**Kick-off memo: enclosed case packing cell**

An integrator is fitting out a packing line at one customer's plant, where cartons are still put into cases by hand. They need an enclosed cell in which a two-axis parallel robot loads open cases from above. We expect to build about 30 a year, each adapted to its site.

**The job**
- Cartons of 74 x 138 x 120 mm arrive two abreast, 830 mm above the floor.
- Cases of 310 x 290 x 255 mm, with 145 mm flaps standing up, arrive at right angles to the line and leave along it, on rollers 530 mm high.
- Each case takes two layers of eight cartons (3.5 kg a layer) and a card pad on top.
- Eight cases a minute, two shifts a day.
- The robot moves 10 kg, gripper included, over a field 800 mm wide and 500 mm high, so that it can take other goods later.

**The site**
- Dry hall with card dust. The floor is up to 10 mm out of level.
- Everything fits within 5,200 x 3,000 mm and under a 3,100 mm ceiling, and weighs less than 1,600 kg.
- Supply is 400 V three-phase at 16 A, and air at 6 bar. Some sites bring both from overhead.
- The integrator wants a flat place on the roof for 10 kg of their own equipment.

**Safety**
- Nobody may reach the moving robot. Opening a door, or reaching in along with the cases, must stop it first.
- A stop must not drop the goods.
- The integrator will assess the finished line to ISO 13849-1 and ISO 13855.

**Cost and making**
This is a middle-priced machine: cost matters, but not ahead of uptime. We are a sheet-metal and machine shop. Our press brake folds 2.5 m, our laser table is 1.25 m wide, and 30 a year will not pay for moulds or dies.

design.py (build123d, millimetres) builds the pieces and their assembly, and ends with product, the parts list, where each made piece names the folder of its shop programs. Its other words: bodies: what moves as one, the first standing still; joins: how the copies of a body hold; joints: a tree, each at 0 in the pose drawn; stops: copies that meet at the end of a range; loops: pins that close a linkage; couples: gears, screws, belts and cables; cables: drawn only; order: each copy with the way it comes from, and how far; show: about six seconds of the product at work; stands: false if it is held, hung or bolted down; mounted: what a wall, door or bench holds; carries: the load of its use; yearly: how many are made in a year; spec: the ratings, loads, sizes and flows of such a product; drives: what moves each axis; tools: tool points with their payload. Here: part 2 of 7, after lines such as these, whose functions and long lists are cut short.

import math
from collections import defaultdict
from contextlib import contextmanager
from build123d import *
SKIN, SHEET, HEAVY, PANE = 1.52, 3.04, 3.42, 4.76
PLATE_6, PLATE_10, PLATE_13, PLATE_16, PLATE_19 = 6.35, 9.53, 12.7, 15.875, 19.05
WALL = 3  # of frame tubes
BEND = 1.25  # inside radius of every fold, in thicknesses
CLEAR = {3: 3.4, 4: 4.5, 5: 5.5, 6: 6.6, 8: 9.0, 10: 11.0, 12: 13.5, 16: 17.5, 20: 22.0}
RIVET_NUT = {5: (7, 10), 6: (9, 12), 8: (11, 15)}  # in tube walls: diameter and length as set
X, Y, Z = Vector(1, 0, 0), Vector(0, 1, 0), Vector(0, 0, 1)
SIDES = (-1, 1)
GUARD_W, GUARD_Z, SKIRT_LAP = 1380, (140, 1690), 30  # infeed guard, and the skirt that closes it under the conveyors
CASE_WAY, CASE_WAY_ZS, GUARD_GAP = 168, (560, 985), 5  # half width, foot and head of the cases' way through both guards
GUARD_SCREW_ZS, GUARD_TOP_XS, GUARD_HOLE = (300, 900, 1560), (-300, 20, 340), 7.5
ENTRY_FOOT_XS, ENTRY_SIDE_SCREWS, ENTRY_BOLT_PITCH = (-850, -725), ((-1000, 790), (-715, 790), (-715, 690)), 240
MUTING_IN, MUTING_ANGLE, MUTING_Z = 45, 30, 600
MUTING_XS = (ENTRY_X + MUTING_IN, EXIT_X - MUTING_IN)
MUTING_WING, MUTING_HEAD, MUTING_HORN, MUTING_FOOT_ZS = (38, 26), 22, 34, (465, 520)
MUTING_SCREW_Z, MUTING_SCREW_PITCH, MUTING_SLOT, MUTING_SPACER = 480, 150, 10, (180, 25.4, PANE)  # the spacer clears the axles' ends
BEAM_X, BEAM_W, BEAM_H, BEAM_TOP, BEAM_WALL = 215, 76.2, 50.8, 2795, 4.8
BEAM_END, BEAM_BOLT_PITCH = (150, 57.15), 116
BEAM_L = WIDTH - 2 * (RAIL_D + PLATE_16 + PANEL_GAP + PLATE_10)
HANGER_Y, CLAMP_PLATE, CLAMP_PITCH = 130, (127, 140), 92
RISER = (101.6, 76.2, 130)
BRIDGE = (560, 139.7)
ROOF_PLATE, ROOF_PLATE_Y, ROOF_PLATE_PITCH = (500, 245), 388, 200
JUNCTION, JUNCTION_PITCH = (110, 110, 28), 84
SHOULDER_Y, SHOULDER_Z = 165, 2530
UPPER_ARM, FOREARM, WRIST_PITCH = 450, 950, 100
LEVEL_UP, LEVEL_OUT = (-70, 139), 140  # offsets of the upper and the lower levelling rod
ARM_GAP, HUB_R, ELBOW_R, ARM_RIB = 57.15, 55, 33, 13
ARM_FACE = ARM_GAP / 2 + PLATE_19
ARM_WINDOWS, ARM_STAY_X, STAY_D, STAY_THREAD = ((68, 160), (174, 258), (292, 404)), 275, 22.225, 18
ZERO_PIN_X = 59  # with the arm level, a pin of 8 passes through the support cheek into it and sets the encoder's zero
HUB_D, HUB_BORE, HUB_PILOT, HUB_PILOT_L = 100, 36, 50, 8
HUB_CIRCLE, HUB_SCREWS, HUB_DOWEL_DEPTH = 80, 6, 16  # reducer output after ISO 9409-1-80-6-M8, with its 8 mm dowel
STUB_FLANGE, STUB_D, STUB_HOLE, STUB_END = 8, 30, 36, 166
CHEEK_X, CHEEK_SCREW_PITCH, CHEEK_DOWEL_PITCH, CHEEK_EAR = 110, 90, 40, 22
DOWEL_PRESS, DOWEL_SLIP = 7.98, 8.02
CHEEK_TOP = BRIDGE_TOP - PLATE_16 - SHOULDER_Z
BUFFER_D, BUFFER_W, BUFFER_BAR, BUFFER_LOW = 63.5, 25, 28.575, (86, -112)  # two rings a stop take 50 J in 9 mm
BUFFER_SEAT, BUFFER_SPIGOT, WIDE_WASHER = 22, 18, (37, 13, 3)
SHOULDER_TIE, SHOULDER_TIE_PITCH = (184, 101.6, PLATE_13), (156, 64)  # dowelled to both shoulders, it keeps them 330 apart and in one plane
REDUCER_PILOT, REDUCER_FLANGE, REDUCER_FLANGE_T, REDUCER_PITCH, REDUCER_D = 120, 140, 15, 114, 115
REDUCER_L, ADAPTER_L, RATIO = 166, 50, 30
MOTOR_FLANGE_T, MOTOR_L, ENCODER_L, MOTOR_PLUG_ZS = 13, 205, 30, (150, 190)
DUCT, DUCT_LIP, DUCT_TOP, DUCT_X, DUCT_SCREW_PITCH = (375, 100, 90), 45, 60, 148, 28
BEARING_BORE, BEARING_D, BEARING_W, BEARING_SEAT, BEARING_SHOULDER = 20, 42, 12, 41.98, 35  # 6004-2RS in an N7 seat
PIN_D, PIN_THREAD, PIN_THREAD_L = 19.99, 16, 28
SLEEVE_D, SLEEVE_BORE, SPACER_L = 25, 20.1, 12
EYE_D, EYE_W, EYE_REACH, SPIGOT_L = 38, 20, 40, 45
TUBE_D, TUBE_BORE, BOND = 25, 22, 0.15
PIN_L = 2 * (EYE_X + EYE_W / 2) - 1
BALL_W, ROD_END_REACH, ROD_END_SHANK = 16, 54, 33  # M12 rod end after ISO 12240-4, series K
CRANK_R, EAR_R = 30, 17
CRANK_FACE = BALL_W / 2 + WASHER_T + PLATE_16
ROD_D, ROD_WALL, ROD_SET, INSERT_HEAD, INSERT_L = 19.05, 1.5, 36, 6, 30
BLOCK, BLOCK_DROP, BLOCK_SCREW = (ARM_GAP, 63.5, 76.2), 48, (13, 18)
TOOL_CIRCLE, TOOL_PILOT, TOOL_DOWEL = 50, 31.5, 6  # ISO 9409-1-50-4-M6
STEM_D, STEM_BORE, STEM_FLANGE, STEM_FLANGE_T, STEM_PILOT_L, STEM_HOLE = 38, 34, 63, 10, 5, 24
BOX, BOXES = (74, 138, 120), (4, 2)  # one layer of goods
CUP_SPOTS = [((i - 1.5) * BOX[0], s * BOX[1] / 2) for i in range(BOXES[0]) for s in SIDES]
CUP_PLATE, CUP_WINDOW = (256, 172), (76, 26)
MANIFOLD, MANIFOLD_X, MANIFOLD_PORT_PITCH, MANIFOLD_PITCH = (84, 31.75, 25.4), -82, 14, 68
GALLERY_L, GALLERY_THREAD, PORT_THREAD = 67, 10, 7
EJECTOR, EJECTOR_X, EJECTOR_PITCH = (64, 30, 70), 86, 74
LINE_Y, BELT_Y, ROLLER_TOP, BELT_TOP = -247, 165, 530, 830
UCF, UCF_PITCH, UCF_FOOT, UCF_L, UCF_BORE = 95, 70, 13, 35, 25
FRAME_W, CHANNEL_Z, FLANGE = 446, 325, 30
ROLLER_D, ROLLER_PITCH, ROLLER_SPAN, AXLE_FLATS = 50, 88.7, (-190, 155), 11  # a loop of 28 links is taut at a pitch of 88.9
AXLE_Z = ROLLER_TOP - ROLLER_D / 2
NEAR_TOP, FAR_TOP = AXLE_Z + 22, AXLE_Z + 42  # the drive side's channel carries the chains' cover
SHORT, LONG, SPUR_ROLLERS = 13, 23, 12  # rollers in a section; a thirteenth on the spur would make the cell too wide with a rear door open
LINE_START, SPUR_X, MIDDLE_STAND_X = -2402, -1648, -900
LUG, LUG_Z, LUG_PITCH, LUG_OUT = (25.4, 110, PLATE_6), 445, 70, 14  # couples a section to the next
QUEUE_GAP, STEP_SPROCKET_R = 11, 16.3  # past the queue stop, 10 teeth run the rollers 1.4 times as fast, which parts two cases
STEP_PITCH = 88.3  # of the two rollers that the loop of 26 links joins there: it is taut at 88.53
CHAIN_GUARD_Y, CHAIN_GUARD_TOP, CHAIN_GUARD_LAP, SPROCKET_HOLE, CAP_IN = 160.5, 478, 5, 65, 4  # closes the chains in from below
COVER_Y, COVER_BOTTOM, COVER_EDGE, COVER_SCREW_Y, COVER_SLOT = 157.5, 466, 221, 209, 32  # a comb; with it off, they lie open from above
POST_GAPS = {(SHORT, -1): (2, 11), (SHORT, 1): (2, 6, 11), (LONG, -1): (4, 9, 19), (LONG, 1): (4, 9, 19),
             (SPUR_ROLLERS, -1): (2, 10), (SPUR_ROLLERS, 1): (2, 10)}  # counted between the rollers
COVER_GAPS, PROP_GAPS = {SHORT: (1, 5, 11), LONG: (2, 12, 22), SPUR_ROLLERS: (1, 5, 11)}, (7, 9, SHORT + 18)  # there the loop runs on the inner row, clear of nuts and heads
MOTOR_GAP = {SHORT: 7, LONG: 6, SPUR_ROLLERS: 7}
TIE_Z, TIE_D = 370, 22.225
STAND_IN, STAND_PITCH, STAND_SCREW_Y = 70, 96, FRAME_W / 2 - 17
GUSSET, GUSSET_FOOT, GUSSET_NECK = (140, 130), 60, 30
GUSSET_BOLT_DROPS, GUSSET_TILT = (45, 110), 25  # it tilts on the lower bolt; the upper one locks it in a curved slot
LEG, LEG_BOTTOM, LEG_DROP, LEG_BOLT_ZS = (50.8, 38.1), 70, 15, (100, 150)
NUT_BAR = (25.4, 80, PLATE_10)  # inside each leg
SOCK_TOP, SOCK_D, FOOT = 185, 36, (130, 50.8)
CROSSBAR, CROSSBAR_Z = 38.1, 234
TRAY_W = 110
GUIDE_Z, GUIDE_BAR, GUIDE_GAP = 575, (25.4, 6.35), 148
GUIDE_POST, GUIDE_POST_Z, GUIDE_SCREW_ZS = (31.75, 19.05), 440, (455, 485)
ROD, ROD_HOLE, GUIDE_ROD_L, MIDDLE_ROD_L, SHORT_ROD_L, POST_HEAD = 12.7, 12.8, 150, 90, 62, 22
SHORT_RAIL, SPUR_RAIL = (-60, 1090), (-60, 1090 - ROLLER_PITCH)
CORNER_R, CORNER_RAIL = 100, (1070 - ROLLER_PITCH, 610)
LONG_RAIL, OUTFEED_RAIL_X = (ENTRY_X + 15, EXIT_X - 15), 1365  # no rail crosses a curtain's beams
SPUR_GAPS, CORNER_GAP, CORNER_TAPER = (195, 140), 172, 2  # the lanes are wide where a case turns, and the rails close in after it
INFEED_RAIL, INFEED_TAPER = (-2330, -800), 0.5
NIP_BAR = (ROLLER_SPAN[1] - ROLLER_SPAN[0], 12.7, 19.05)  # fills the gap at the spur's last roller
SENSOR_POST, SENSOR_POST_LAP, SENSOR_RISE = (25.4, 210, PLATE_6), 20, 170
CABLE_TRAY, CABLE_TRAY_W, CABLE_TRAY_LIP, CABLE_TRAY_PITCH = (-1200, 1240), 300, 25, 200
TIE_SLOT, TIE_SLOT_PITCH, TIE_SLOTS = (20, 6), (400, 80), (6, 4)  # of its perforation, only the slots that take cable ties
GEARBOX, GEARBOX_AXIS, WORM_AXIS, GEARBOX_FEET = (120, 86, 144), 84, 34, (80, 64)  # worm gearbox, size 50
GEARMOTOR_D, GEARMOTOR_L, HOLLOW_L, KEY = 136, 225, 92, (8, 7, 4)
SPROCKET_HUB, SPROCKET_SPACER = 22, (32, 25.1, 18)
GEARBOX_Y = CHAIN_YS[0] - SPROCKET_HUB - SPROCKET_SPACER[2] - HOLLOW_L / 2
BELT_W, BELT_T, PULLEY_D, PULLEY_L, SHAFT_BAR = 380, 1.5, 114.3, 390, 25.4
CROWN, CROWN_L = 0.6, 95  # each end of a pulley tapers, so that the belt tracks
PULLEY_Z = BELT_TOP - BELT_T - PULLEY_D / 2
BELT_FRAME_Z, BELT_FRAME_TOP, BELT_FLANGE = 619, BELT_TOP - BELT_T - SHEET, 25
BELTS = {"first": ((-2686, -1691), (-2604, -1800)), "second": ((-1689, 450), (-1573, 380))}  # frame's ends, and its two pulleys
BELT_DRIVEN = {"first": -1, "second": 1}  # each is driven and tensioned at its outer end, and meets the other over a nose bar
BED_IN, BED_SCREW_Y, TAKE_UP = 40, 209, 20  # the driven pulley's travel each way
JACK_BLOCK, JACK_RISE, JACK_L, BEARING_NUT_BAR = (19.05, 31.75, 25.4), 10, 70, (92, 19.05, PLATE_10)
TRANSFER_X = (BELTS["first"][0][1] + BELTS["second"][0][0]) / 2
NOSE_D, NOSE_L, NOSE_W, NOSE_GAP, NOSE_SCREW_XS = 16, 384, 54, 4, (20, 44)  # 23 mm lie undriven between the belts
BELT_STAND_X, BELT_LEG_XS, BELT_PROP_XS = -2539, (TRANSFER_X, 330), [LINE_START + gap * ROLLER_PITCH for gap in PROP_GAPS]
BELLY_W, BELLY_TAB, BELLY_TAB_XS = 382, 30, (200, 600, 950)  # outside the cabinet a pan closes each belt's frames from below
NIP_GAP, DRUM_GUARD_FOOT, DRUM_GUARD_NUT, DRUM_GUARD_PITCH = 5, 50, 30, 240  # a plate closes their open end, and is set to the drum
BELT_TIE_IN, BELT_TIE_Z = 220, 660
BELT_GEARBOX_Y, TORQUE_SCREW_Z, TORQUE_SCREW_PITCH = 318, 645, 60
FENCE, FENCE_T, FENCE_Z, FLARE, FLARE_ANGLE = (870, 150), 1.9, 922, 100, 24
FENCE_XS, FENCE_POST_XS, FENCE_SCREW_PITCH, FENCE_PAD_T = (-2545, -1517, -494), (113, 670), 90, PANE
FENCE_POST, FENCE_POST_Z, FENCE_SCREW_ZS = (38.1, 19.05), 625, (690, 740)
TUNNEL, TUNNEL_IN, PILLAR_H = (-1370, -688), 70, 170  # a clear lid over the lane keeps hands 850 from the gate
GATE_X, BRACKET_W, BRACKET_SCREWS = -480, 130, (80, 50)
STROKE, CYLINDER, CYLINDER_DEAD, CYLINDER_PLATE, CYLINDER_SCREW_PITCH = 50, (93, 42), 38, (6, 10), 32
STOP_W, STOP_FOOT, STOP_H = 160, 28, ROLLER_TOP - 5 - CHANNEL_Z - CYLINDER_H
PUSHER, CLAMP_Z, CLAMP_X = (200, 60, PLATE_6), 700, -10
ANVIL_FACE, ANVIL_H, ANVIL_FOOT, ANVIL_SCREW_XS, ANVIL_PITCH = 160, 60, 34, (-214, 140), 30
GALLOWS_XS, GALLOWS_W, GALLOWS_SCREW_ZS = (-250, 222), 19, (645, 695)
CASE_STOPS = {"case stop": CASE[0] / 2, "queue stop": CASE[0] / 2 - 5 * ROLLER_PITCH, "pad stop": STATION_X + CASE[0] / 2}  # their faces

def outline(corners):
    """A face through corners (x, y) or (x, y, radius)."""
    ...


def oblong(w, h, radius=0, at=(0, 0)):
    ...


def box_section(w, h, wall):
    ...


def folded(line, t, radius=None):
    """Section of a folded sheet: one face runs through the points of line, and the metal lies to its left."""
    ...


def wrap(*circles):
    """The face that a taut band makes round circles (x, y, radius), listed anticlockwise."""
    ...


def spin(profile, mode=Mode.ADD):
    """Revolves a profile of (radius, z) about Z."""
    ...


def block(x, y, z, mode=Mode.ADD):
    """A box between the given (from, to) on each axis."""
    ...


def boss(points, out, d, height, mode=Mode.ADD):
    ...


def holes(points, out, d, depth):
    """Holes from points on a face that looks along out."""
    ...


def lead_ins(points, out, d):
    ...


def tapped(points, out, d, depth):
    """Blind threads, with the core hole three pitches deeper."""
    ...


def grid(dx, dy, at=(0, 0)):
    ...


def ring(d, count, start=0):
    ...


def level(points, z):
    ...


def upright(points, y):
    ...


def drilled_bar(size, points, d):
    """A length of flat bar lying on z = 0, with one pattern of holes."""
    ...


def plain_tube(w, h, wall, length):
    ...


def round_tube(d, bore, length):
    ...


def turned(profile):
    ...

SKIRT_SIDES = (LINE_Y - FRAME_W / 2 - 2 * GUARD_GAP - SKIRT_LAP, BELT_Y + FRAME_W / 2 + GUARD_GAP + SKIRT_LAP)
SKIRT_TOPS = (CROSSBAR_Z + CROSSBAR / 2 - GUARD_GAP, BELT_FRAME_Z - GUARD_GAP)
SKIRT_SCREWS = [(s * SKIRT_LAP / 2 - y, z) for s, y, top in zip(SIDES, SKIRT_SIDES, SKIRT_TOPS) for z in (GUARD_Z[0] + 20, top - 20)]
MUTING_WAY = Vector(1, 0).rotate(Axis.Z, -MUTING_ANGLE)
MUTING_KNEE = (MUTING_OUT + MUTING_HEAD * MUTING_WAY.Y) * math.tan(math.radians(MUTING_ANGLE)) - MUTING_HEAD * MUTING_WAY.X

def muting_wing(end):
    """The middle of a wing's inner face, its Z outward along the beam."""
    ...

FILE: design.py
def make_muting_bracket():
    """A U on a channel's side, y = 0, that passes under the guard; a wing on each horn aims one head at the crossing."""
    (reach, height), (foot, waist) = MUTING_WING, (z - MUTING_Z for z in MUTING_FOOT_ZS)
    tip, half, inner = MUTING_KNEE * X + reach * MUTING_WAY, MUTING_KNEE - 5, MUTING_KNEE - MUTING_HORN
    side = [(MUTING_SPACER[0] / 2, foot, 4), (MUTING_SPACER[0] / 2, (foot + waist) / 2, 6), (half, waist, 6), (half, height / 2, 0), (inner, height / 2, 4), (inner, waist, 6)]
    plate = outline(side + [(-x, z, radius) for x, z, radius in side[::-1]])
    with BuildPart() as part:
        extrude(Plane.XZ * plate, SHEET, dir=Y)
        for end in SIDES:
            extrude(folded([(end * half, 0), (end * MUTING_KNEE, 0), (end * tip.X, tip.Y)][::end], SHEET), height / 2, both=True)
            holes([muting_wing(end).origin], -muting_wing(end).z_dir, 12, SHEET)
        with BuildSketch(Plane.XZ):
            with Locations(*grid(MUTING_SCREW_PITCH, 0, (0, MUTING_SCREW_Z - MUTING_Z))):
                SlotCenterToCenter(MUTING_SLOT, CLEAR[6])
        extrude(amount=SHEET + 1, both=True, mode=Mode.SUBTRACT)
    return part.part


def make_muting_spacer():
    return drilled_bar(MUTING_SPACER, grid(MUTING_SCREW_PITCH, 0), CLEAR[6])


def make_infeed_skirt():
    (near, far), (low, high), bottom = SKIRT_SIDES, SKIRT_TOPS, GUARD_Z[0]
    channel, frame = LINE_Y + FRAME_W / 2 + 2 * GUARD_GAP, BELT_Y - FRAME_W / 2
    corners = [(near, bottom), (far, bottom), (far, high), (frame, high), (frame, CASE_WAY_ZS[0]), (channel, CASE_WAY_ZS[0]), (channel, low), (near, low)]
    with BuildPart() as part:
        extrude(outline([(-y, z, 5) for y, z in corners]), PANE)
        with Locations(*SKIRT_SCREWS):
            Hole(CLEAR[6] / 2)
    return part.part


# ================================================================ roof and robot
ROOF_NUTS = level(grid(0, ROOF_PLATE_PITCH, (0, ROOF_PLATE_Y)), BEAM_H / 2)


def make_roof_beam():
    with BuildPart() as part:
        extrude(Plane.XZ * box_section(BEAM_W, BEAM_H, BEAM_WALL), BEAM_L / 2, both=True)
        holes(ROOF_NUTS, Z, RIVET_NUT[6][0], 2 * BEAM_WALL)
    return part.part


def make_beam_end():
    return drilled_bar((*BEAM_END, PLATE_10), grid(BEAM_BOLT_PITCH, 0), CLEAR[12])


def make_beam_pad():
    return drilled_bar((BEAM_END[0] + 10, BEAM_H, PLATE_16), grid(BEAM_BOLT_PITCH, 0), 12)


def make_roof_plate():
    with BuildPart() as part:
        extrude(oblong(*ROOF_PLATE, 5), PANE)
        with Locations(*grid(2 * BEAM_X, ROOF_PLATE_PITCH)):
            Hole(CLEAR[6] / 2)
    return part.part


def make_clamp_plate():
    return drilled_bar((*CLAMP_PLATE, PLATE_16), grid(CLAMP_PITCH, CLAMP_PITCH), CLEAR[12])


def make_hanger_plate():
    return drilled_bar((*CLAMP_PLATE, PLATE_16), grid(CLAMP_PITCH, CLAMP_PITCH), 12)


def make_hanger_riser():
    return plain_tube(RISER[0], RISER[1], BEAM_WALL, RISER[2])


CHEEK_MID = CHEEK_X + PLATE_19 / 2


def make_bridge():
    with BuildPart() as part:
        extrude(oblong(*BRIDGE), PLATE_16)
        with Locations(*grid(2 * CHEEK_MID, CHEEK_SCREW_PITCH)):
            Hole(CLEAR[10] / 2)
        with Locations(*grid(2 * CHEEK_MID, CHEEK_DOWEL_PITCH)):
            Hole(DOWEL_SLIP / 2)
        with Locations(*grid(JUNCTION_PITCH, 0)):
            Hole(5 / 2)
    return part.part


CHEEK_EDGE = (LEVEL_UP[0] + CHEEK_EAR, SHOULDER_Y - HANGER_Y + BRIDGE[1] / 2)


def cheek_outline(top=CHEEK_TOP):
    """About the shoulder axis, outward along -X, with an ear for each buffer."""
    (ux, uy), (lx, ly), (start, end), ear, side = LEVEL_UP, BUFFER_LOW, CHEEK_EDGE, CHEEK_EAR, 84
    return outline([(end, top), (start, top, 7), (start, uy + ear, 20), (ux - ear, uy + ear, 20),
                    (ux - ear, -side, 30), (lx - 2 * ear, -side, 20), (lx - ear, ly - ear, 15), (end, ly - ear, 20)])


def cheek_blank():
    """Screwed and dowelled to the bridge on its top edge, and to the shoulder tie on its face."""
    middle, tie = SHOULDER_Y - HANGER_Y, (SHOULDER_Y - SHOULDER_TIE_PITCH[0] / 2, 0)
    extrude(cheek_outline(), PLATE_19)
    tapped([(middle + s * CHEEK_SCREW_PITCH / 2, CHEEK_TOP, PLATE_19 / 2) for s in SIDES], Y, 10, 20)
    holes([(middle + s * CHEEK_DOWEL_PITCH / 2, CHEEK_TOP, PLATE_19 / 2) for s in SIDES], Y, DOWEL_PRESS, 14)
    holes(level(grid(0, SHOULDER_TIE_PITCH[1], tie), PLATE_19), Z, 10, PLATE_19)
    holes(level([tie], PLATE_19), Z, DOWEL_PRESS, PLATE_19)
    holes(level([LEVEL_UP, BUFFER_LOW], PLATE_19), Z, BUFFER_SEAT, PLATE_19)
    lead_ins(level([LEVEL_UP, BUFFER_LOW], PLATE_19), Z, BUFFER_SEAT)
    lead_ins(level([LEVEL_UP, BUFFER_LOW], 0), -Z, BUFFER_SEAT)


def make_drive_cheek():
    with BuildPart() as part:
        cheek_blank()
        Hole(REDUCER_PILOT / 2)
        lead_ins([(0, 0, PLATE_19)], Z, REDUCER_PILOT)
        lead_ins([(0, 0, 0)], -Z, REDUCER_PILOT)
        with Locations(*grid(REDUCER_PITCH, REDUCER_PITCH)):
            Hole(10 / 2)
    return part.part


def make_support_cheek():
    with BuildPart() as part:
        cheek_blank()
        Hole(STUB_HOLE / 2)
        with Locations(*grid(UCF_PITCH, UCF_PITCH)):
            Hole(10 / 2)
        with Locations((-ZERO_PIN_X, 0)):
            Hole(DOWEL_SLIP / 2)
    return part.part


def make_shoulder_tie():
    with BuildPart() as part:
        add(drilled_bar(SHOULDER_TIE, grid(*SHOULDER_TIE_PITCH), CLEAR[10]))
        with Locations(*grid(SHOULDER_TIE_PITCH[0], 0)):
            Hole(DOWEL_SLIP / 2)
    return part.part


SEAT_R = (BUFFER_SEAT - 0.03) / 2
BUFFER_END = [(BUFFER_BAR / 2, CHEEK_X), (SEAT_R, CHEEK_X), (SEAT_R, CHEEK_X + BUFFER_SPIGOT - 1), (SEAT_R - 1, CHEEK_X + BUFFER_SPIGOT)]
BUFFER_THREAD = 25


def make_buffer_pin():
    """Spigoted into both cheeks, with a polyurethane ring in front of each plate of the arm."""
    end = [*BUFFER_END, (0, BUFFER_END[-1][1])]
    with BuildPart() as part:
        spin([(r, -z) for r, z in end[::-1]] + end)
        for s in SIDES:
            tapped([(0, 0, s * end[-1][1])], s * Z, 12, BUFFER_THREAD)
    return part.part


DUCT_SCREW_X = CHEEK_X + PLATE_19 + REDUCER_L - ADAPTER_L / 2 - DUCT_X - DUCT[0] / 2
DUCT_STUD_X = DUCT_SCREW_X + ADAPTER_L / 2 + MOTOR_PLUG_ZS[0]  # earth stud, beside the motor's power plug


def motor_duct(hand):
    """A hood beside the motor, over its plugs and cables."""
    length, width, height = DUCT
    with BuildPart() as part:
        extrude(Plane.YZ * folded([(width, -DUCT_LIP), (width, 0), (0, 0), (0, -height)], SKIN), length / 2, both=True)
        holes(upright(grid(DUCT_SCREW_PITCH, 0, (hand * DUCT_SCREW_X, -DUCT_TOP)), 0), -Y, CLEAR[6], SKIN)
    return part.part


def make_front_duct():
    return motor_duct(-1)


def make_rear_duct():
    return motor_duct(1)


def bearing_seats(points, top):
    holes(level(points, top), Z, BEARING_SHOULDER, top)
    holes(level(points, top), Z, BEARING_SEAT, BEARING_W)
    lead_ins(level(points, top), Z, BEARING_SEAT)


HUB_HOLES, HUB_DOWEL_AT = ring(HUB_CIRCLE, HUB_SCREWS, 180 / HUB_SCREWS), (-HUB_CIRCLE / 2, 0)


def make_arm_plate():
    def inner(x):
        return HUB_R + (ELBOW_R - HUB_R) * x / UPPER_ARM - ARM_RIB

    with BuildPart() as part:
        extrude(wrap((0, 0, HUB_R), (UPPER_ARM, 0, ELBOW_R)), PLATE_19)
        for a, b in ARM_WINDOWS:
            window = outline([(a, -inner(a), 10), (b, -inner(b), 10), (b, inner(b), 10), (a, inner(a), 10)])
            extrude(window, PLATE_19, mode=Mode.SUBTRACT)
        Hole(HUB_PILOT / 2)
        lead_ins([(0, 0, PLATE_19)], Z, HUB_PILOT)
        lead_ins([(0, 0, 0)], -Z, HUB_PILOT)
        with Locations(*HUB_HOLES, (ARM_STAY_X, 0)):
            Hole(CLEAR[8] / 2)
        with Locations(HUB_DOWEL_AT, (ZERO_PIN_X, 0)):
            Hole(DOWEL_SLIP / 2)
        bearing_seats([(UPPER_ARM, 0)], PLATE_19)
    return part.part


PILOT_R = (HUB_PILOT - 0.03) / 2
DRUM_PROFILE = [(PILOT_R - 0.5, -HUB_PILOT_L), (PILOT_R, 0.5 - HUB_PILOT_L), (PILOT_R, 0), (HUB_D / 2 - 0.5, 0), (HUB_D / 2, 0.5),
                (HUB_D / 2, ARM_GAP - 0.5), (HUB_D / 2 - 0.5, ARM_GAP), (PILOT_R, ARM_GAP), (PILOT_R, ARM_GAP + HUB_PILOT_L - 0.5),
                (PILOT_R - 0.5, ARM_GAP + HUB_PILOT_L)]


def make_hub_drum():
    with BuildPart() as part:
        spin([(HUB_BORE / 2, -HUB_PILOT_L), *DRUM_PROFILE, (HUB_BORE / 2, ARM_GAP + HUB_PILOT_L)])
        with Locations(*HUB_HOLES):
            Hole(CLEAR[8] / 2)
        with Locations(HUB_DOWEL_AT):
            Hole(DOWEL_PRESS / 2)
    return part.part


JOURNAL_R = (UCF_BORE - 0.02) / 2
STUB_PROFILE = [(PILOT_R - 0.5, -HUB_PILOT_L), (PILOT_R, 0.5 - HUB_PILOT_L), (PILOT_R, 0), (HUB_D / 2 - 0.5, 0), (HUB_D / 2, 0.5),
                (HUB_D / 2, STUB_FLANGE - 0.5), (HUB_D / 2 - 0.5, STUB_FLANGE), (STUB_D / 2 + 3, STUB_FLANGE), (STUB_D / 2, STUB_FLANGE + 3),
                (STUB_D / 2, CHEEK_MID - ARM_FACE), (JOURNAL_R, CHEEK_MID - ARM_FACE + 3), (JOURNAL_R, STUB_END - ARM_FACE - 1),
                (JOURNAL_R - 1, STUB_END - ARM_FACE)]


def make_stub_shaft():
    with BuildPart() as part:
        spin([(0, -HUB_PILOT_L), *STUB_PROFILE, (0, STUB_END - ARM_FACE)])
        with Locations(*HUB_HOLES):
            Hole(CLEAR[8] / 2)
    return part.part


def tapped_rod(d, length, thread, depth):
    """Round bar, tapped at both ends."""
    with BuildPart() as part:
        boss([(0, 0, 0)], Z, d, length)
        tapped([(0, 0, length)], Z, thread, depth)
        tapped([(0, 0, 0)], -Z, thread, depth)
    return part.part


def make_arm_stay():
    return tapped_rod(STAY_D, ARM_GAP, 8, STAY_THREAD)


PIN_END = [(PIN_D / 2, PIN_L / 2 - 1), (PIN_D / 2 - 0.5, PIN_L / 2), (6.5, PIN_L / 2), (6.5, PIN_L / 2 + 3.15),
           (PIN_THREAD / 2, PIN_L / 2 + 3.15), (PIN_THREAD / 2, PIN_L / 2 + PIN_THREAD_L - 1.5), (6.5, PIN_L / 2 + PIN_THREAD_L)]


def make_pivot_pin():
    end = [*PIN_END, (0, PIN_END[-1][1])]
    return turned([(r, -z) for r, z in end[::-1]] + end)


SLEEVE_L = 2 * (ARM_FACE - BEARING_W)
CRANK_SLEEVE_L = 2 * (CRANK_FACE - BEARING_W)
CRANK_RING_L = ARM_FACE - BEARING_W - CRANK_FACE
BALL_SPACER = (18, 12.2)
BALL_SPACER_L = (ARM_GAP - BALL_W) / 2
ANCHOR_NOSE = [(8.5, BALL_W / 2), (8.5, BALL_W / 2 + 3), (BUFFER_BAR / 2, BALL_W / 2 + 12)]


def make_pivot_sleeve():
    return round_tube(SLEEVE_D, SLEEVE_BORE, SLEEVE_L)


def make_pivot_spacer():
    return round_tube(SLEEVE_D, SLEEVE_BORE, SPACER_L)


def make_crank_sleeve():
    return round_tube(SLEEVE_D, SLEEVE_BORE, CRANK_SLEEVE_L)


def make_crank_ring():
    return round_tube(SLEEVE_D, SLEEVE_BORE, CRANK_RING_L)


def make_ball_spacer():
    return round_tube(*BALL_SPACER, BALL_SPACER_L)


def make_level_anchor():
    """Two of them, one spigoted into each cheek, clamp the upper rod's ball between them and carry the front arm's upper buffers."""
    return turned([(BALL_SPACER[1] / 2, BALL_W / 2), *ANCHOR_NOSE, *BUFFER_END, (BALL_SPACER[1] / 2, BUFFER_END[-1][1])])


SPIGOT_R = (TUBE_BORE - BOND) / 2
EYE_PROFILE = [(11, -EYE_D / 2), (EYE_D / 2, -EYE_D / 2 + 8), (EYE_D / 2, 11), (TUBE_D / 2, 24), (TUBE_D / 2, EYE_REACH), (SPIGOT_R, EYE_REACH),
               (SPIGOT_R, EYE_REACH + SPIGOT_L - 1), (SPIGOT_R - 1, EYE_REACH + SPIGOT_L)]
EYE_FLAT, EYE_BORE = 22, BEARING_BORE + 0.02


def make_forearm_end():
    """The tube runs along Z and the pin along X."""
    with BuildPart() as part:
        spin([(0, -EYE_D / 2), *EYE_PROFILE, (0, EYE_REACH + SPIGOT_L)])
        for s in SIDES:
            block((s * EYE_W / 2, s * EYE_D), (-EYE_D, EYE_D), (-EYE_D, EYE_FLAT), Mode.SUBTRACT)
        holes([(EYE_W / 2, 0, 0)], X, EYE_BORE, EYE_W)
        for s in SIDES:
            lead_ins([(s * EYE_W / 2, 0, 0)], s * X, EYE_BORE)
    return part.part


def crank_plate(hand):
    """The triangle at the front elbow; the two plates are mirror images."""
    pins = [(LEVEL_UP[0], hand * LEVEL_UP[1]), (-LEVEL_OUT, 0)]
    with BuildPart() as part:
        extrude(wrap((0, 0, CRANK_R), *[(*p, EAR_R) for p in pins[::hand]]), PLATE_16)
        extrude(wrap(*[(x, hand * y, 9) for x, y in ((-46, 14), (-64, 76), (-88, 18))[::hand]]), PLATE_16, mode=Mode.SUBTRACT)
        with Locations(*pins):
            Hole(BALL_SPACER[1] / 2)
        bearing_seats([(0, 0)], PLATE_16)
    return part.part


def make_right_crank():
    return crank_plate(1)


def make_left_crank():
    return crank_plate(-1)


ROD_BORE = ROD_D - 2 * ROD_WALL
INSERT_PROFILE = [((ROD_BORE - BOND) / 2 - 1, -INSERT_L), ((ROD_BORE - BOND) / 2, 1 - INSERT_L), ((ROD_BORE - BOND) / 2, 0), (9.4, 0), (9.4, INSERT_HEAD)]


def make_rod_insert():
    return turned([(6, -INSERT_L), *INSERT_PROFILE, (6, INSERT_HEAD)])


def make_upper_rod():
    return round_tube(ROD_D, ROD_BORE, UPPER_ARM - 2 * (ROD_SET + INSERT_HEAD))


def make_lower_rod():
    """Steel tube: it buckles at 7.4 kN, and the shoulders' peak torque against a blocked tool puts 5.2 kN in it."""
    return round_tube(ROD_D, ROD_BORE, FOREARM - 2 * (ROD_SET + INSERT_HEAD))


LEVEL_PIN = -WRIST_PITCH / 2 - LEVEL_OUT
BLOCK_SCREWS = grid(2 * BLOCK_SCREW[0], 2 * BLOCK_SCREW[1])
BLOCK_DOWELS = grid(0, 2 * BLOCK_SCREW[1])


def make_platform_plate():
    with BuildPart() as part:
        extrude(outline([(LEVEL_PIN - EAR_R, -EAR_R + 2, 12), (-WRIST_PITCH / 2 - 5, -CRANK_R, 30), (WRIST_PITCH / 2 + CRANK_R, -CRANK_R, CRANK_R - 1),
                         (WRIST_PITCH / 2 + CRANK_R, CRANK_R, CRANK_R - 1), (-WRIST_PITCH / 2 - 5, CRANK_R, 30), (LEVEL_PIN - EAR_R, EAR_R - 2, 12)]), PLATE_19)
        extrude(wrap((LEVEL_PIN + 30, 0, 9), (-WRIST_PITCH / 2 - 45, 0, 14)), PLATE_19, mode=Mode.SUBTRACT)
        with Locations((LEVEL_PIN, 0)):
            Hole(BALL_SPACER[1] / 2)
        with Locations(*BLOCK_SCREWS):
            Hole(CLEAR[6] / 2)
        with Locations(*BLOCK_DOWELS):
            Hole(DOWEL_SLIP / 2)
        bearing_seats(grid(WRIST_PITCH, 0), PLATE_19)
    return part.part


TOOL_SCREWS, TOOL_DOWEL_AT = ring(TOOL_CIRCLE, 4, 45), (0, TOOL_CIRCLE / 2)


def make_platform_block():
    """The tool face is on z = 0. Its sides are milled, like the plates' faces, so that the bearings' seats match the pivot sleeves."""
    with BuildPart() as part:
        extrude(oblong(BLOCK[0], BLOCK[1]), BLOCK[2])
        holes([(0, 0, 0)], -Z, TOOL_PILOT, STEM_PILOT_L + 1)
        lead_ins([(0, 0, 0)], -Z, TOOL_PILOT)
        tapped(level(TOOL_SCREWS, 0), -Z, 6, 14)
        holes([(*TOOL_DOWEL_AT, 0)], -Z, TOOL_DOWEL - 0.02, 10)
        for s in SIDES:
            tapped([(s * BLOCK[0] / 2, y, BLOCK_DROP + z) for y, z in BLOCK_SCREWS], s * X, 6, 14)
        holes([(BLOCK[0] / 2, y, BLOCK_DROP + z) for y, z in BLOCK_DOWELS], X, DOWEL_PRESS, BLOCK[0])
    return part.part


STEM_PROFILE = [(TOOL_PILOT / 2 - 0.515, -STEM_PILOT_L), (TOOL_PILOT / 2 - 0.015, 0.5 - STEM_PILOT_L), (TOOL_PILOT / 2 - 0.015, 0), (STEM_FLANGE / 2, 0),
                (STEM_FLANGE / 2, STEM_FLANGE_T), ((STEM_BORE - BOND) / 2, STEM_FLANGE_T), ((STEM_BORE - BOND) / 2, STEM_FLANGE_T + SPIGOT_L - 1),
                ((STEM_BORE - BOND) / 2 - 1, STEM_FLANGE_T + SPIGOT_L)]


def make_stem_flange():
    with BuildPart() as part:
        spin([(STEM_HOLE / 2, -STEM_PILOT_L), *STEM_PROFILE, (STEM_HOLE / 2, STEM_FLANGE_T + SPIGOT_L)])
        with Locations(*TOOL_SCREWS):
            Hole(CLEAR[6] / 2)
        with Locations(TOOL_DOWEL_AT):
            Hole((TOOL_DOWEL + 0.02) / 2)
    return part.part


def make_cup_plate():
    with BuildPart() as part:
        with BuildSketch():
            RectangleRounded(*CUP_PLATE, 14)
            with Locations(*grid(2 * 78, 2 * 36)):
                RectangleRounded(*CUP_WINDOW, 9, mode=Mode.SUBTRACT)
        extrude(amount=PLATE_10)
        Hole(TOOL_PILOT / 2)
        lead_ins([(0, 0, PLATE_10)], Z, TOOL_PILOT)
        with Locations(*TOOL_SCREWS):
            Hole(6 / 2)
        with Locations(TOOL_DOWEL_AT):
            Hole((TOOL_DOWEL - 0.02) / 2)
        with Locations(*CUP_SPOTS):
            Hole(12 / 2)
        with Locations(*MANIFOLD_SCREWS, *grid(EJECTOR_PITCH, 0, (EJECTOR_X, 0))):
            Hole(5 / 2)
    return part.part


MANIFOLD_SCREWS = [(MANIFOLD_X + s * MANIFOLD_PITCH / 2, s * 10) for s in SIDES]
MANIFOLD_PORTS = [(k - 1.5) * MANIFOLD_PORT_PITCH for k in range(BOXES[0])]


def make_manifold():
    """One gallery, fed from above and plugged at its end, with four ports a side."""
    length, width, height = MANIFOLD
    with BuildPart() as part:
        extrude(oblong(length, width), height)
        holes([(-length / 2, 0, height / 2)], -X, 6.8, GALLERY_L)
        holes([(-length / 2, 0, height / 2)], -X, 8, GALLERY_THREAD)
        for s in SIDES:
            holes([(x, s * width / 2, height / 2) for x in MANIFOLD_PORTS], s * Y, 5, PORT_THREAD)
        holes([(x, width / 2, height / 2) for x in MANIFOLD_PORTS], Y, 4.2, width)
        holes([(0, 0, height)], Z, 6.8, height / 2)
        holes([(0, 0, height)], Z, 8, PORT_THREAD)
        with Locations(*[(x - MANIFOLD_X, y) for x, y in MANIFOLD_SCREWS]):
            Hole(CLEAR[5] / 2)
    return part.part


# ================================================================ roller conveyors
def roller_xs(rollers):
    return [(k + 0.5) * ROLLER_PITCH - (ROLLER_PITCH - STEP_PITCH) * (rollers == LONG and k >= QUEUE_GAP) for k in range(rollers)]


def section_length(rollers):
    return roller_xs(rollers)[-1] + ROLLER_PITCH / 2


SECTION_XS = [LINE_START + sum(map(section_length, before)) for before in ((), (SHORT,), (SHORT, LONG))]
HALF_W = FRAME_W / 2


def c_channel(length, height, top_flange, side):
    """Along +X from 0, underside on z = 0, outer face on y = 0; side is the side of the conveyor that it stands on."""
    line = [(-side * top_flange, height), (0, height), (0, 0), (-side * FLANGE, 0)]
    extrude(Plane.YZ * folded(line[::-side], HEAVY), length)


def web_holes(points, side, base, thread=8):
    holes([(x, 0, z - base) for x, z in points], side * Y, CLEAR[thread], HEAVY)


def foot_holes(xs, side, thread=8):
    holes([(x, side * (STAND_SCREW_Y - HALF_W), 0) for x in xs], -Z, CLEAR[thread], HEAVY)


def tray_xs(rollers):
    """Where trays can hang under a section: the gearmotor's, then the stops'."""
    start = SECTION_XS[1 if rollers == LONG else 2]
    stops = [x + STOP_FOOT - start for x in CASE_STOPS.values() if rollers != SPUR_ROLLERS and 0 < x - start < rollers * ROLLER_PITCH]
    return [MOTOR_GAP[rollers] * ROLLER_PITCH, *stops]


def cover_screws(rollers):
    return [(gap * ROLLER_PITCH, COVER_SCREW_Y) for gap in COVER_GAPS[rollers]]


def cover_nuts(rollers):
    return [(x, y - HALF_W, FAR_TOP - CHANNEL_Z) for x, y in cover_screws(rollers)]


def tie_xs(rollers):
    return [ROLLER_PITCH, (rollers - 1) * ROLLER_PITCH]


def prop_xs(rollers):
    start = SECTION_XS[rollers == LONG]
    return [x - start for x in BELT_PROP_XS if rollers != SPUR_ROLLERS and 0 < x - start < rollers * ROLLER_PITCH]


CLAMP_SCREWS = grid(*BRACKET_SCREWS, (CLAMP_X, 420))
SPUR_SCREWS = grid(2 * (HALF_W + LUG_OUT), LUG_PITCH, (SPUR_X, LUG_Z))

def roller_channel(rollers, side):
    length, top = section_length(rollers), FAR_TOP if side > 0 else NEAR_TOP
    start = SECTION_XS[rollers == LONG]
    ends = [STAND_PITCH / 2] + [STAND_IN + s * STAND_PITCH / 2 for s in SIDES if rollers != LONG]
    with BuildPart() as part:
        c_channel(length, top - CHANNEL_Z, FLANGE, side)
        with BuildSketch(Plane.XZ):
            with Locations(*[(x, AXLE_Z - CHANNEL_Z) for x in roller_xs(rollers)]):
                RegularPolygon((AXLE_FLATS + 0.3) / 2, 6, major_radius=False)
        extrude(amount=HEAVY + 1, both=True, mode=Mode.SUBTRACT)
        web_holes([(x, TIE_Z) for x in tie_xs(rollers)], side, CHANNEL_Z)
        web_holes([(gap * ROLLER_PITCH, z) for gap in POST_GAPS[rollers, side] for z in GUIDE_SCREW_ZS], side, CHANNEL_Z)
        foot_holes([*ends, *(length - x for x in ends), *(x + s * GEARBOX_FEET[0] / 2 for x in tray_xs(rollers) for s in SIDES)], side)
        foot_holes([MIDDLE_STAND_X - start + s * STAND_PITCH / 2 for s in SIDES if rollers == LONG], side)
        if rollers == LONG:
            web_holes([p for x in MUTING_XS for p in grid(MUTING_SCREW_PITCH, 0, (x - start, MUTING_SCREW_Z))], side, CHANNEL_Z, 6)
            holes([(x - start, HALF_W - COVER_SCREW_Y, top - CHANNEL_Z) for x in ENTRY_FOOT_XS if side < 0], Z, CLEAR[6], HEAVY)
        if side > 0:
            holes([(x, PROP_Y - LINE_Y - HALF_W, top - CHANNEL_Z) for x in prop_xs(rollers)], Z, CLEAR[8], HEAVY)
            holes(cover_nuts(rollers), Z, RIVET_NUT[6][0], HEAVY)
        else:
            web_holes([(x - start, z) for x, z in (CLAMP_SCREWS if rollers == LONG else SPUR_SCREWS if rollers == SHORT else ())], side, CHANNEL_Z)
    return part.part


PROP_Y = BELT_Y - STAND_SCREW_Y


def make_short_near_channel():
    return roller_channel(SHORT, -1)


def make_short_far_channel():
    return roller_channel(SHORT, 1)


def make_spur_near_channel():
    return roller_channel(SPUR_ROLLERS, -1)


def make_spur_far_channel():
    return roller_channel(SPUR_ROLLERS, 1)


def make_long_near_channel():
    return roller_channel(LONG, -1)


def make_long_far_channel():
    return roller_channel(LONG, 1)


GUARD_FLOOR = CHANNEL_Z + HEAVY


def chain_guard(rollers, driven):
    """An L that stands on the far channel's bottom flange, z = 0; a driven section has a hole for the motor's sprocket."""
    line = [(CHAIN_GUARD_Y, CHAIN_GUARD_TOP - GUARD_FLOOR), (CHAIN_GUARD_Y, 0), (HALF_W - FLANGE + CHAIN_GUARD_LAP, 0)]
    with BuildPart() as part:
        extrude(Plane.YZ * folded(line, SKIN), section_length(rollers))
        holes([(x, CHAIN_GUARD_Y, TIE_Z - GUARD_FLOOR) for x in tie_xs(rollers)], -Y, TIE_D + 2, SKIN)
        if driven:
            holes([(tray_xs(rollers)[0], CHAIN_GUARD_Y, GEARBOX_AXIS - HEAVY)], -Y, SPROCKET_HOLE, SKIN)
    return part.part


def make_short_chain_guard():
    return chain_guard(SHORT, False)


def make_spur_chain_guard():
    return chain_guard(SPUR_ROLLERS, True)


def make_long_chain_guard():
    return chain_guard(LONG, True)


def chain_cover(rollers):
    """Lies on the far channel's top flange, z = 0; its teeth hang down between the rollers' hubs."""
    length, drop = section_length(rollers), COVER_BOTTOM - FAR_TOP
    with BuildPart() as part:
        extrude(Plane.YZ * folded([(COVER_EDGE, SKIN), (COVER_Y, SKIN), (COVER_Y, drop)], SKIN), length)
        with BuildSketch(Plane.XZ.offset(-COVER_Y)):
            with Locations(*[(x, drop) for x in roller_xs(rollers)]):
                SlotCenterToCenter(2 * (AXLE_Z - COVER_BOTTOM), COVER_SLOT, rotation=90)
        extrude(amount=2 * SKIN, both=True, mode=Mode.SUBTRACT)
        holes(level(cover_screws(rollers), 0), -Z, CLEAR[6], SKIN)
        for x in prop_xs(rollers):
            extrude(oblong(TIE_D + 2, 2 * FLANGE - 2, 3, (x, HALF_W)), SKIN, mode=Mode.SUBTRACT)
    return part.part


def make_short_chain_cover():
    return chain_cover(SHORT)


def make_spur_chain_cover():
    return chain_cover(SPUR_ROLLERS)


def make_long_chain_cover():
    return chain_cover(LONG)


def make_chain_cap():
    """Closes the end of a far channel; its x is the conveyor's y."""
    inner, web, top, corner = CHAIN_GUARD_Y + 3 * SKIN, HALF_W - HEAVY, FAR_TOP - HEAVY - GUARD_FLOOR, BEND * HEAVY + 1
    with BuildPart() as part:
        extrude(outline([(inner, SKIN, 2), (web, SKIN, corner), (web, top, corner), (inner, top, 2)]), SKIN)
    return part.part


def make_lug():
    return drilled_bar(LUG, grid(0, LUG_PITCH, (LUG_OUT - LUG[0] / 2, 0)), CLEAR[8])


def make_nip_bar():
    return make_slab(NIP_BAR, 0)


def make_sensor_post():
    """Welded to a channel at its origin,"""
    width, height, thickness = SENSOR_POST
    with BuildPart() as part:
        extrude(oblong(width, height, 0, (0, height / 2 - SENSOR_POST_LAP)), thickness)
        with Locations((0, SENSOR_RISE)):
            Hole(12 / 2)
    return part.part


def make_cross_tie():
    return tapped_rod(TIE_D, FRAME_W - 2 * HEAVY, 8, 16)


def make_gusset():
    """Its top flange lies under z = 0 and its outer face on y = 0."""
    (width, height), half, (lock, pivot) = GUSSET, GUSSET[0] / 2, GUSSET_BOLT_DROPS
    with BuildPart() as part:
        extrude(Plane.YZ * folded([(FLANGE, 0), (0, 0), (0, -height)], HEAVY), half, both=True)
        for s in SIDES:
            corner = outline([(s * half, -GUSSET_NECK), (s * GUSSET_FOOT / 2, -height), (s * half, -height)])
            extrude(Plane.XZ * corner, 2 * HEAVY, both=True, mode=Mode.SUBTRACT)
        holes(level(grid(STAND_PITCH, 0, (0, HALF_W - STAND_SCREW_Y)), 0), Z, CLEAR[8], HEAVY)
        holes([(0, 0, -pivot)], -Y, CLEAR[8], HEAVY)
        with BuildSketch(Plane.XZ):
            SlotArc(Edge.make_circle(pivot - lock, Plane((0, -pivot)), 90 - GUSSET_TILT, 90 + GUSSET_TILT), CLEAR[8])
        extrude(amount=2 * HEAVY, both=True, mode=Mode.SUBTRACT)
    return part.part


def gusset_nuts(top):
    return [(0, 0, top - drop - LEG_BOTTOM) for drop in GUSSET_BOLT_DROPS]


def stand_leg(top):
    with BuildPart() as part:
        extrude(Pos(0, LEG[1] / 2) * box_section(*LEG, WALL), top - LEG_DROP - LEG_BOTTOM)
        holes([(0, 0, z - LEG_BOTTOM) for z in LEG_BOLT_ZS], -Y, CLEAR[8], 2 * WALL)
        holes(gusset_nuts(top), -Y, RIVET_NUT[8][0], 2 * WALL)
    return part.part


def make_stand_leg():
    return stand_leg(CHANNEL_Z)


def make_tall_leg():
    return stand_leg(BELT_FRAME_Z)


def make_nut_bar():
    return drilled_bar(NUT_BAR, grid(0, LEG_BOLT_ZS[1] - LEG_BOLT_ZS[0]), 8)


def make_leg_slide():
    """The channel that the leg slides in; its slots set the height."""
    half = LEG[0] / 2 + HEAVY + 0.4
    with BuildPart() as part:
        extrude(folded([(-half, SOCK_D), (-half, 0), (half, 0), (half, SOCK_D)], HEAVY), SOCK_TOP - PLATE_6)
        with BuildSketch(Plane.XZ):
            with Locations(*[(0, z - PLATE_6) for z in LEG_BOLT_ZS]):
                SlotOverall(36, CLEAR[8], rotation=90)
        extrude(amount=HEAVY + 1, both=True, mode=Mode.SUBTRACT)
    return part.part


def make_foot_plate():
    with BuildPart() as part:
        extrude(oblong(*FOOT, 4), PLATE_6)
        with Locations(*grid(FOOT[0] - 32, 0)):
            Hole(CLEAR[10] / 2)  # floor anchors
    return part.part


CROSSBAR_L = FRAME_W - 2 * (HEAVY + LEG[1])
CROSSBAR_NUTS = upright(grid(0, CABLE_TRAY_PITCH, (0, CROSSBAR_L / 2)), -CROSSBAR / 2)
CABLE_TRAY_SCREWS = [p for x in (MIDDLE_STAND_X, SECTION_XS[2]) for p in grid(0, CABLE_TRAY_PITCH, (x, 0))]


def make_crossbar():
    with BuildPart() as part:
        add(plain_tube(CROSSBAR, CROSSBAR, WALL, CROSSBAR_L))
        holes(CROSSBAR_NUTS, -Y, RIVET_NUT[6][0], 2 * WALL)
    return part.part


def make_cable_tray():
    """Lies on two crossbars, z = 0, and carries the field cables and hoses through the cabinet."""
    half, (start, end) = CABLE_TRAY_W / 2, CABLE_TRAY
    with BuildPart() as part:
        extrude(Plane.YZ.offset(start) * folded([(-half, CABLE_TRAY_LIP), (-half, 0), (half, 0), (half, CABLE_TRAY_LIP)], SKIN), end - start)
        holes(level(CABLE_TRAY_SCREWS, 0), -Z, CLEAR[6], SKIN)
        with BuildSketch():
            with Locations(((start + end) / 2, 0)), GridLocations(*TIE_SLOT_PITCH, *TIE_SLOTS):
                SlotOverall(*TIE_SLOT)
        extrude(amount=SKIN, mode=Mode.SUBTRACT)
    return part.part


TRAY_SCREWS = grid(GEARBOX_FEET[0], 2 * STAND_SCREW_Y)


def make_tray():
    """Takes a gearmotor or a stop's cylinder."""
    with BuildPart() as part:
        extrude(oblong(TRAY_W, FRAME_W, 5), PLATE_6)
        with Locations(*TRAY_SCREWS, *grid(*GEARBOX_FEET, (0, GEARBOX_Y)), *grid(0, CYLINDER_SCREW_PITCH)):
            Hole(CLEAR[8] / 2)
    return part.part


def keyway(start, end):
    """DIN 6885 seat for a key of 8 x 7, on the +X side of a shaft along Z."""
    slot = oblong(KEY[0], end - start, KEY[0] / 2, (0, (start + end) / 2))
    extrude(Plane.YZ.offset(JOURNAL_R - KEY[2]) * slot, 2 * KEY[2], mode=Mode.SUBTRACT)


LONG_KEY, SHORT_KEY = 70, 18
SPROCKET_SEAT = HOLLOW_L / 2 + SPROCKET_SPACER[2]
DRIVE_SHAFT_END = SPROCKET_SEAT + SPROCKET_HUB + 5
DRIVE_KEYS = [(-LONG_KEY / 2, LONG_KEY / 2), (SPROCKET_SEAT + 3, SPROCKET_SEAT + 3 + SHORT_KEY)]
DRIVE_SHAFT_PROFILE = [(15.5, -HOLLOW_L / 2 - 6), (15.5, -HOLLOW_L / 2), (JOURNAL_R, -HOLLOW_L / 2), (JOURNAL_R, DRIVE_SHAFT_END - 1), (JOURNAL_R - 1, DRIVE_SHAFT_END)]


def make_sprocket_shaft():
    with BuildPart() as part:
        spin([(0, DRIVE_SHAFT_PROFILE[0][1]), *DRIVE_SHAFT_PROFILE, (0, DRIVE_SHAFT_END)])
        for seat in DRIVE_KEYS:
            keyway(*seat)
    return part.part


def make_sprocket_spacer():
    return round_tube(*SPROCKET_SPACER)


def rod_post(section, bottom, screw_zs, rod_z):
    """A bar on a channel's outer face (y = 0), with a clamped bore for a guide's rod."""
    top = rod_z + POST_HEAD - bottom
    with BuildPart() as part:
        extrude(oblong(*section, 0, (0, section[1] / 2)), top)
        holes([(0, 0, z - bottom) for z in screw_zs], -Y, CLEAR[8], section[1])
        holes([(0, 0, rod_z - bottom)], -Y, ROD_HOLE, section[1])
        holes([(0, section[1] / 2, top)], Z, 8, POST_HEAD)
    return part.part


def make_guide_post():
    return rod_post(GUIDE_POST, GUIDE_POST_Z, GUIDE_SCREW_ZS, GUIDE_Z)


def make_fence_post():
    return rod_post(FENCE_POST, FENCE_POST_Z, FENCE_SCREW_ZS, FENCE_Z)


def round_bar(d, length):
    with BuildPart() as part:
        boss([(0, 0, 0)], Z, d, length)
    return part.part


def make_guide_rod():
    return round_bar(ROD, GUIDE_ROD_L)


def make_middle_rod():
    return round_bar(ROD, MIDDLE_ROD_L)


def make_short_rod():
    return round_bar(ROD, SHORT_ROD_L)


def guide_rail(length):
    """Its face is y = 0; the mitred ends lead a case in."""
    height, thickness = GUIDE_BAR
    with BuildPart() as part:
        extrude(outline([(thickness - length / 2, 0), (length / 2 - thickness, 0), (length / 2, thickness), (-length / 2, thickness)]), height / 2, both=True)
    return part.part


def make_long_rail():
    return guide_rail(LONG_RAIL[1] - LONG_RAIL[0])


def make_short_rail():
    return guide_rail(SHORT_RAIL[1] - SHORT_RAIL[0])


def make_spur_rail():
    return guide_rail(SPUR_RAIL[1] - SPUR_RAIL[0])


def make_infeed_rail():
    return guide_rail(INFEED_RAIL[1] - INFEED_RAIL[0])


CORNER_BEND = CORNER_R * math.tan(math.radians(90 - CORNER_TAPER) / 2)  # from the corner to each end of the bend


def make_corner_rail():
    """The case swings round its bend, from the spur onto the line; the origin is the corner of its two faces."""
    end = Vector(CORNER_BEND + CORNER_RAIL[1], 0).rotate(Axis.Z, CORNER_TAPER)
    line = [(end.X, end.Y), (0, 0), (0, -CORNER_BEND - CORNER_RAIL[0])]
    with BuildPart() as part:
        extrude(folded(line, GUIDE_BAR[1], CORNER_R - GUIDE_BAR[1]), GUIDE_BAR[0] / 2, both=True)
    return part.part


# ================================================================ product belts
def bed_screw_xs(belt):
    tail, head = BELTS[belt][1]
    count = round((head - tail) / 900) + 1
    return [tail + 100 + k * (head - tail - 200) / (count - 1) for k in range(count)]


def belt_tie_xs(belt):
    tail, head = BELTS[belt][1]
    return [tail + BELT_TIE_IN + 30, head - BELT_TIE_IN - 100]


def pulley_xs(belt):
    """The idle pulley, then the driven one."""
    return BELTS[belt][1][::BELT_DRIVEN[belt]]


def nose_x(belt):
    return TRANSFER_X + BELT_DRIVEN[belt] * ((NOSE_GAP + NOSE_D) / 2 + BELT_T)


GATE_SCREWS = grid(*BRACKET_SCREWS, (GATE_X, 700))
ANVIL_SCREWS = [p for x in ANVIL_SCREW_XS for p in grid(0, ANVIL_PITCH, (CLAMP_X + x, CLAMP_Z))]
NOSE_SCREWS = [(x, s * BED_SCREW_Y) for x in NOSE_SCREW_XS for s in SIDES]
PILLAR_XS = (TUNNEL[0] + TUNNEL_IN, TUNNEL[1] - TUNNEL_IN)
PILLAR_SPOTS = [(x, s * BED_SCREW_Y) for x in PILLAR_XS for s in SIDES]


def belt_frame(belt, side):
    (start, end), (idle, driven) = BELTS[belt][0], pulley_xs(belt)

    def within(points):
        return [(x - start, z) for x, z in points if start < x < end]

    stands = [BELT_STAND_X, *BELT_LEG_XS] if side > 0 else [BELT_STAND_X]
    nose = [nose_x(belt) + BELT_DRIVEN[belt] * x for x in NOSE_SCREW_XS]
    tops = [x - start for x in (*bed_screw_xs(belt), *nose, *PILLAR_XS) if start < x < end]
    posts = [(x + dx, z) for x in FENCE_XS for dx in FENCE_POST_XS for z in FENCE_SCREW_ZS]
    with BuildPart() as part:
        c_channel(end - start, BELT_FRAME_TOP - BELT_FRAME_Z, BELT_FLANGE, side)
        with BuildSketch(Plane.XZ):
            with Locations((driven - start, PULLEY_Z - BELT_FRAME_Z)):  # slots, to tension the belt
                SlotCenterToCenter(2 * TAKE_UP, STUB_D)
                if belt == "second":  # open to the end: the control box stands close behind this gearmotor, so it comes out with its pulley
                    Rectangle(end - driven, STUB_D, align=(Align.MIN, Align.CENTER))
                with Locations(*grid(UCF_PITCH, UCF_PITCH)):
                    SlotCenterToCenter(2 * TAKE_UP, CLEAR[10])
            with Locations((idle - start, PULLEY_Z - BELT_FRAME_Z)):
                Circle(STUB_D / 2)
                with Locations(*grid(UCF_PITCH, UCF_PITCH)):
                    Circle(CLEAR[10] / 2)
        extrude(amount=HEAVY + 1, both=True, mode=Mode.SUBTRACT)
        web_holes(within([(x, BELT_TIE_Z) for x in belt_tie_xs(belt)]), side, BELT_FRAME_Z)
        web_holes(within(posts + (grid(TORQUE_SCREW_PITCH, 0, (driven, TORQUE_SCREW_Z)) + GATE_SCREWS) * (side > 0)), side, BELT_FRAME_Z)
        foot_holes([x for x, _ in within([(x + s * STAND_PITCH / 2, 0) for x in stands for s in SIDES])], side)
        holes([(x, side * (BED_SCREW_Y - HALF_W), BELT_FRAME_TOP - BELT_FRAME_Z) for x in tops], Z, CLEAR[6], HEAVY)
        foot_holes([TRANSFER_X + BELT_DRIVEN[belt] * x - start for x in BELLY_TAB_XS], side, 6)
        if side < 0:
            foot_holes([x for x, _ in within([(x, 0) for x in BELT_PROP_XS])], side)
        if side < 0 and belt == "second":
            web_holes(within([(x, z) for x in GALLOWS_XS for z in GALLOWS_SCREW_ZS] + [*ANVIL_SCREWS, *ENTRY_SIDE_SCREWS]), side, BELT_FRAME_Z, 6)
    return part.part


def make_first_near_frame():
    return belt_frame("first", -1)


def make_first_far_frame():
    return belt_frame("first", 1)


def make_second_near_frame():
    return belt_frame("second", -1)


def make_second_far_frame():
    return belt_frame("second", 1)


def belt_bed(belt):
    tail, head = BELTS[belt][1]
    with BuildPart() as part:
        extrude(oblong(head - tail - 2 * BED_IN, FRAME_W, 3), SHEET)
        with Locations(*[(x - (tail + head) / 2, s * BED_SCREW_Y) for x in (*bed_screw_xs(belt), *PILLAR_XS) if tail < x < head for s in SIDES]):
            Hole(CLEAR[6] / 2)
    return part.part


def make_first_bed():
    return belt_bed("first")


def make_second_bed():
    return belt_bed("second")


BELLY_SCREWS = [(x, s * STAND_SCREW_Y) for x in BELLY_TAB_XS for s in SIDES]
DRUM_GUARD_X = pulley_xs("first")[1] - PULLEY_D / 2 - BELT_T - NIP_GAP
DRUM_GUARD_NUTS = grid(0, DRUM_GUARD_PITCH, (DRUM_GUARD_NUT, 0))


def make_belly_pan():
    """From the transfer, x = 0, outward; its tabs lie under the frames, between the stands and props."""
    start, end = (TRANSFER_X - x for x in BELTS["first"][0][::-1])
    steps = ((-1, BELLY_W / 2), (-1, HALF_W - 1), (1, HALF_W - 1), (1, BELLY_W / 2))
    edge = [(start, BELLY_W / 2), *((x + s * BELLY_TAB / 2, y) for x in BELLY_TAB_XS for s, y in steps), (end, BELLY_W / 2)]
    with BuildPart() as part:
        with BuildSketch():
            add(outline([(x, -y, 4) for x, y in edge] + [(x, y, 4) for x, y in edge[::-1]]))
            with Locations(*BELLY_SCREWS):
                Circle(CLEAR[6] / 2, mode=Mode.SUBTRACT)
            with Locations(*[(TRANSFER_X - DRUM_GUARD_X - x, y) for x, y in DRUM_GUARD_NUTS]):  # the drum's guard follows the take-up
                SlotCenterToCenter(2 * TAKE_UP, CLEAR[6], mode=Mode.SUBTRACT)
        extrude(amount=SKIN)
    return part.part


def make_drum_guard():
    """Stands on the belly pan, z = 0, with its face to the drum on x = 0. It rises to the drum's axis, and its ears fill both frames."""
    half, inner, outer = BELLY_W / 2 - 2, PULLEY_L / 2 + 2, HALF_W - HEAVY - 2
    low, waist, top = HEAVY + 4, PULLEY_Z - BELT_FRAME_Z, BELT_FRAME_TOP - BELT_FRAME_Z - HEAVY - 2
    side = [(outer, low, 5), (outer, top, 5), (inner, top, 3), (inner, waist, 3)]
    with BuildPart() as part:
        extrude(Plane.XZ * folded([(-SKIN, low), (-SKIN, 0), (DRUM_GUARD_FOOT, 0)], SKIN), half, both=True)
        extrude(Plane.YZ.offset(-SKIN) * outline(side + [(-y, z, radius) for y, z, radius in side[::-1]]), SKIN)
        holes(level(DRUM_GUARD_NUTS, 0), -Z, CLEAR[6], SKIN)
    return part.part


def make_tunnel_lid():
    with BuildPart() as part:
        extrude(oblong(TUNNEL[1] - TUNNEL[0], FRAME_W, 8, (sum(TUNNEL) / 2, 0)), PANE)
        with Locations(*PILLAR_SPOTS):
            Hole(GUARD_HOLE / 2)
    return part.part


def make_jack_block():
    """Welded to a belt's frame, z = 0; its screw pushes the driven pulley's bearing along the slots."""
    with BuildPart() as part:
        add(make_slab(JACK_BLOCK, 0))
        holes([(JACK_BLOCK[0] / 2, 0, JACK_RISE)], X, 10, JACK_BLOCK[0])
    return part.part


def make_bearing_nut_bar():
    return drilled_bar(BEARING_NUT_BAR, grid(UCF_PITCH, 0), 10)


def make_belt_prop():
    return tapped_rod(TIE_D, BELT_FRAME_Z - FAR_TOP, 8, 16)


CROWN_PROFILE = [(PULLEY_D / 2 - CROWN, 0), (PULLEY_D / 2, CROWN_L), (PULLEY_D / 2, PULLEY_L - CROWN_L), (PULLEY_D / 2 - CROWN, PULLEY_L)]


def make_pulley_shell():
    return turned([(PULLEY_D / 2 - WALL, 0), *CROWN_PROFILE, (PULLEY_D / 2 - WALL, PULLEY_L)])


def make_pulley_disc():
    with BuildPart() as part:
        add(round_tube(PULLEY_D - 2 * WALL - 0.3, SHAFT_BAR + 0.3, PLATE_6))
        with PolarLocations(PULLEY_D / 3, 2):
            Hole(10 / 2)  # vents the drum for welding, and drains it after plating
    return part.part


JOURNAL_START, TAIL_END, HEAD_END = HALF_W - 8, HALF_W + UCF_L + 3, BELT_GEARBOX_Y + HOLLOW_L / 2
BELT_KEY = (BELT_GEARBOX_Y - LONG_KEY / 2, BELT_GEARBOX_Y + LONG_KEY / 2)


def journal(end):
    return [(SHAFT_BAR / 2, JOURNAL_START), (JOURNAL_R, JOURNAL_START + 1), (JOURNAL_R, end - 1), (JOURNAL_R - 1, end)]


def pulley_shaft(end):
    spin([(0, -TAIL_END), *((r, -z) for r, z in journal(TAIL_END)[::-1]), *journal(end), (0, end)])
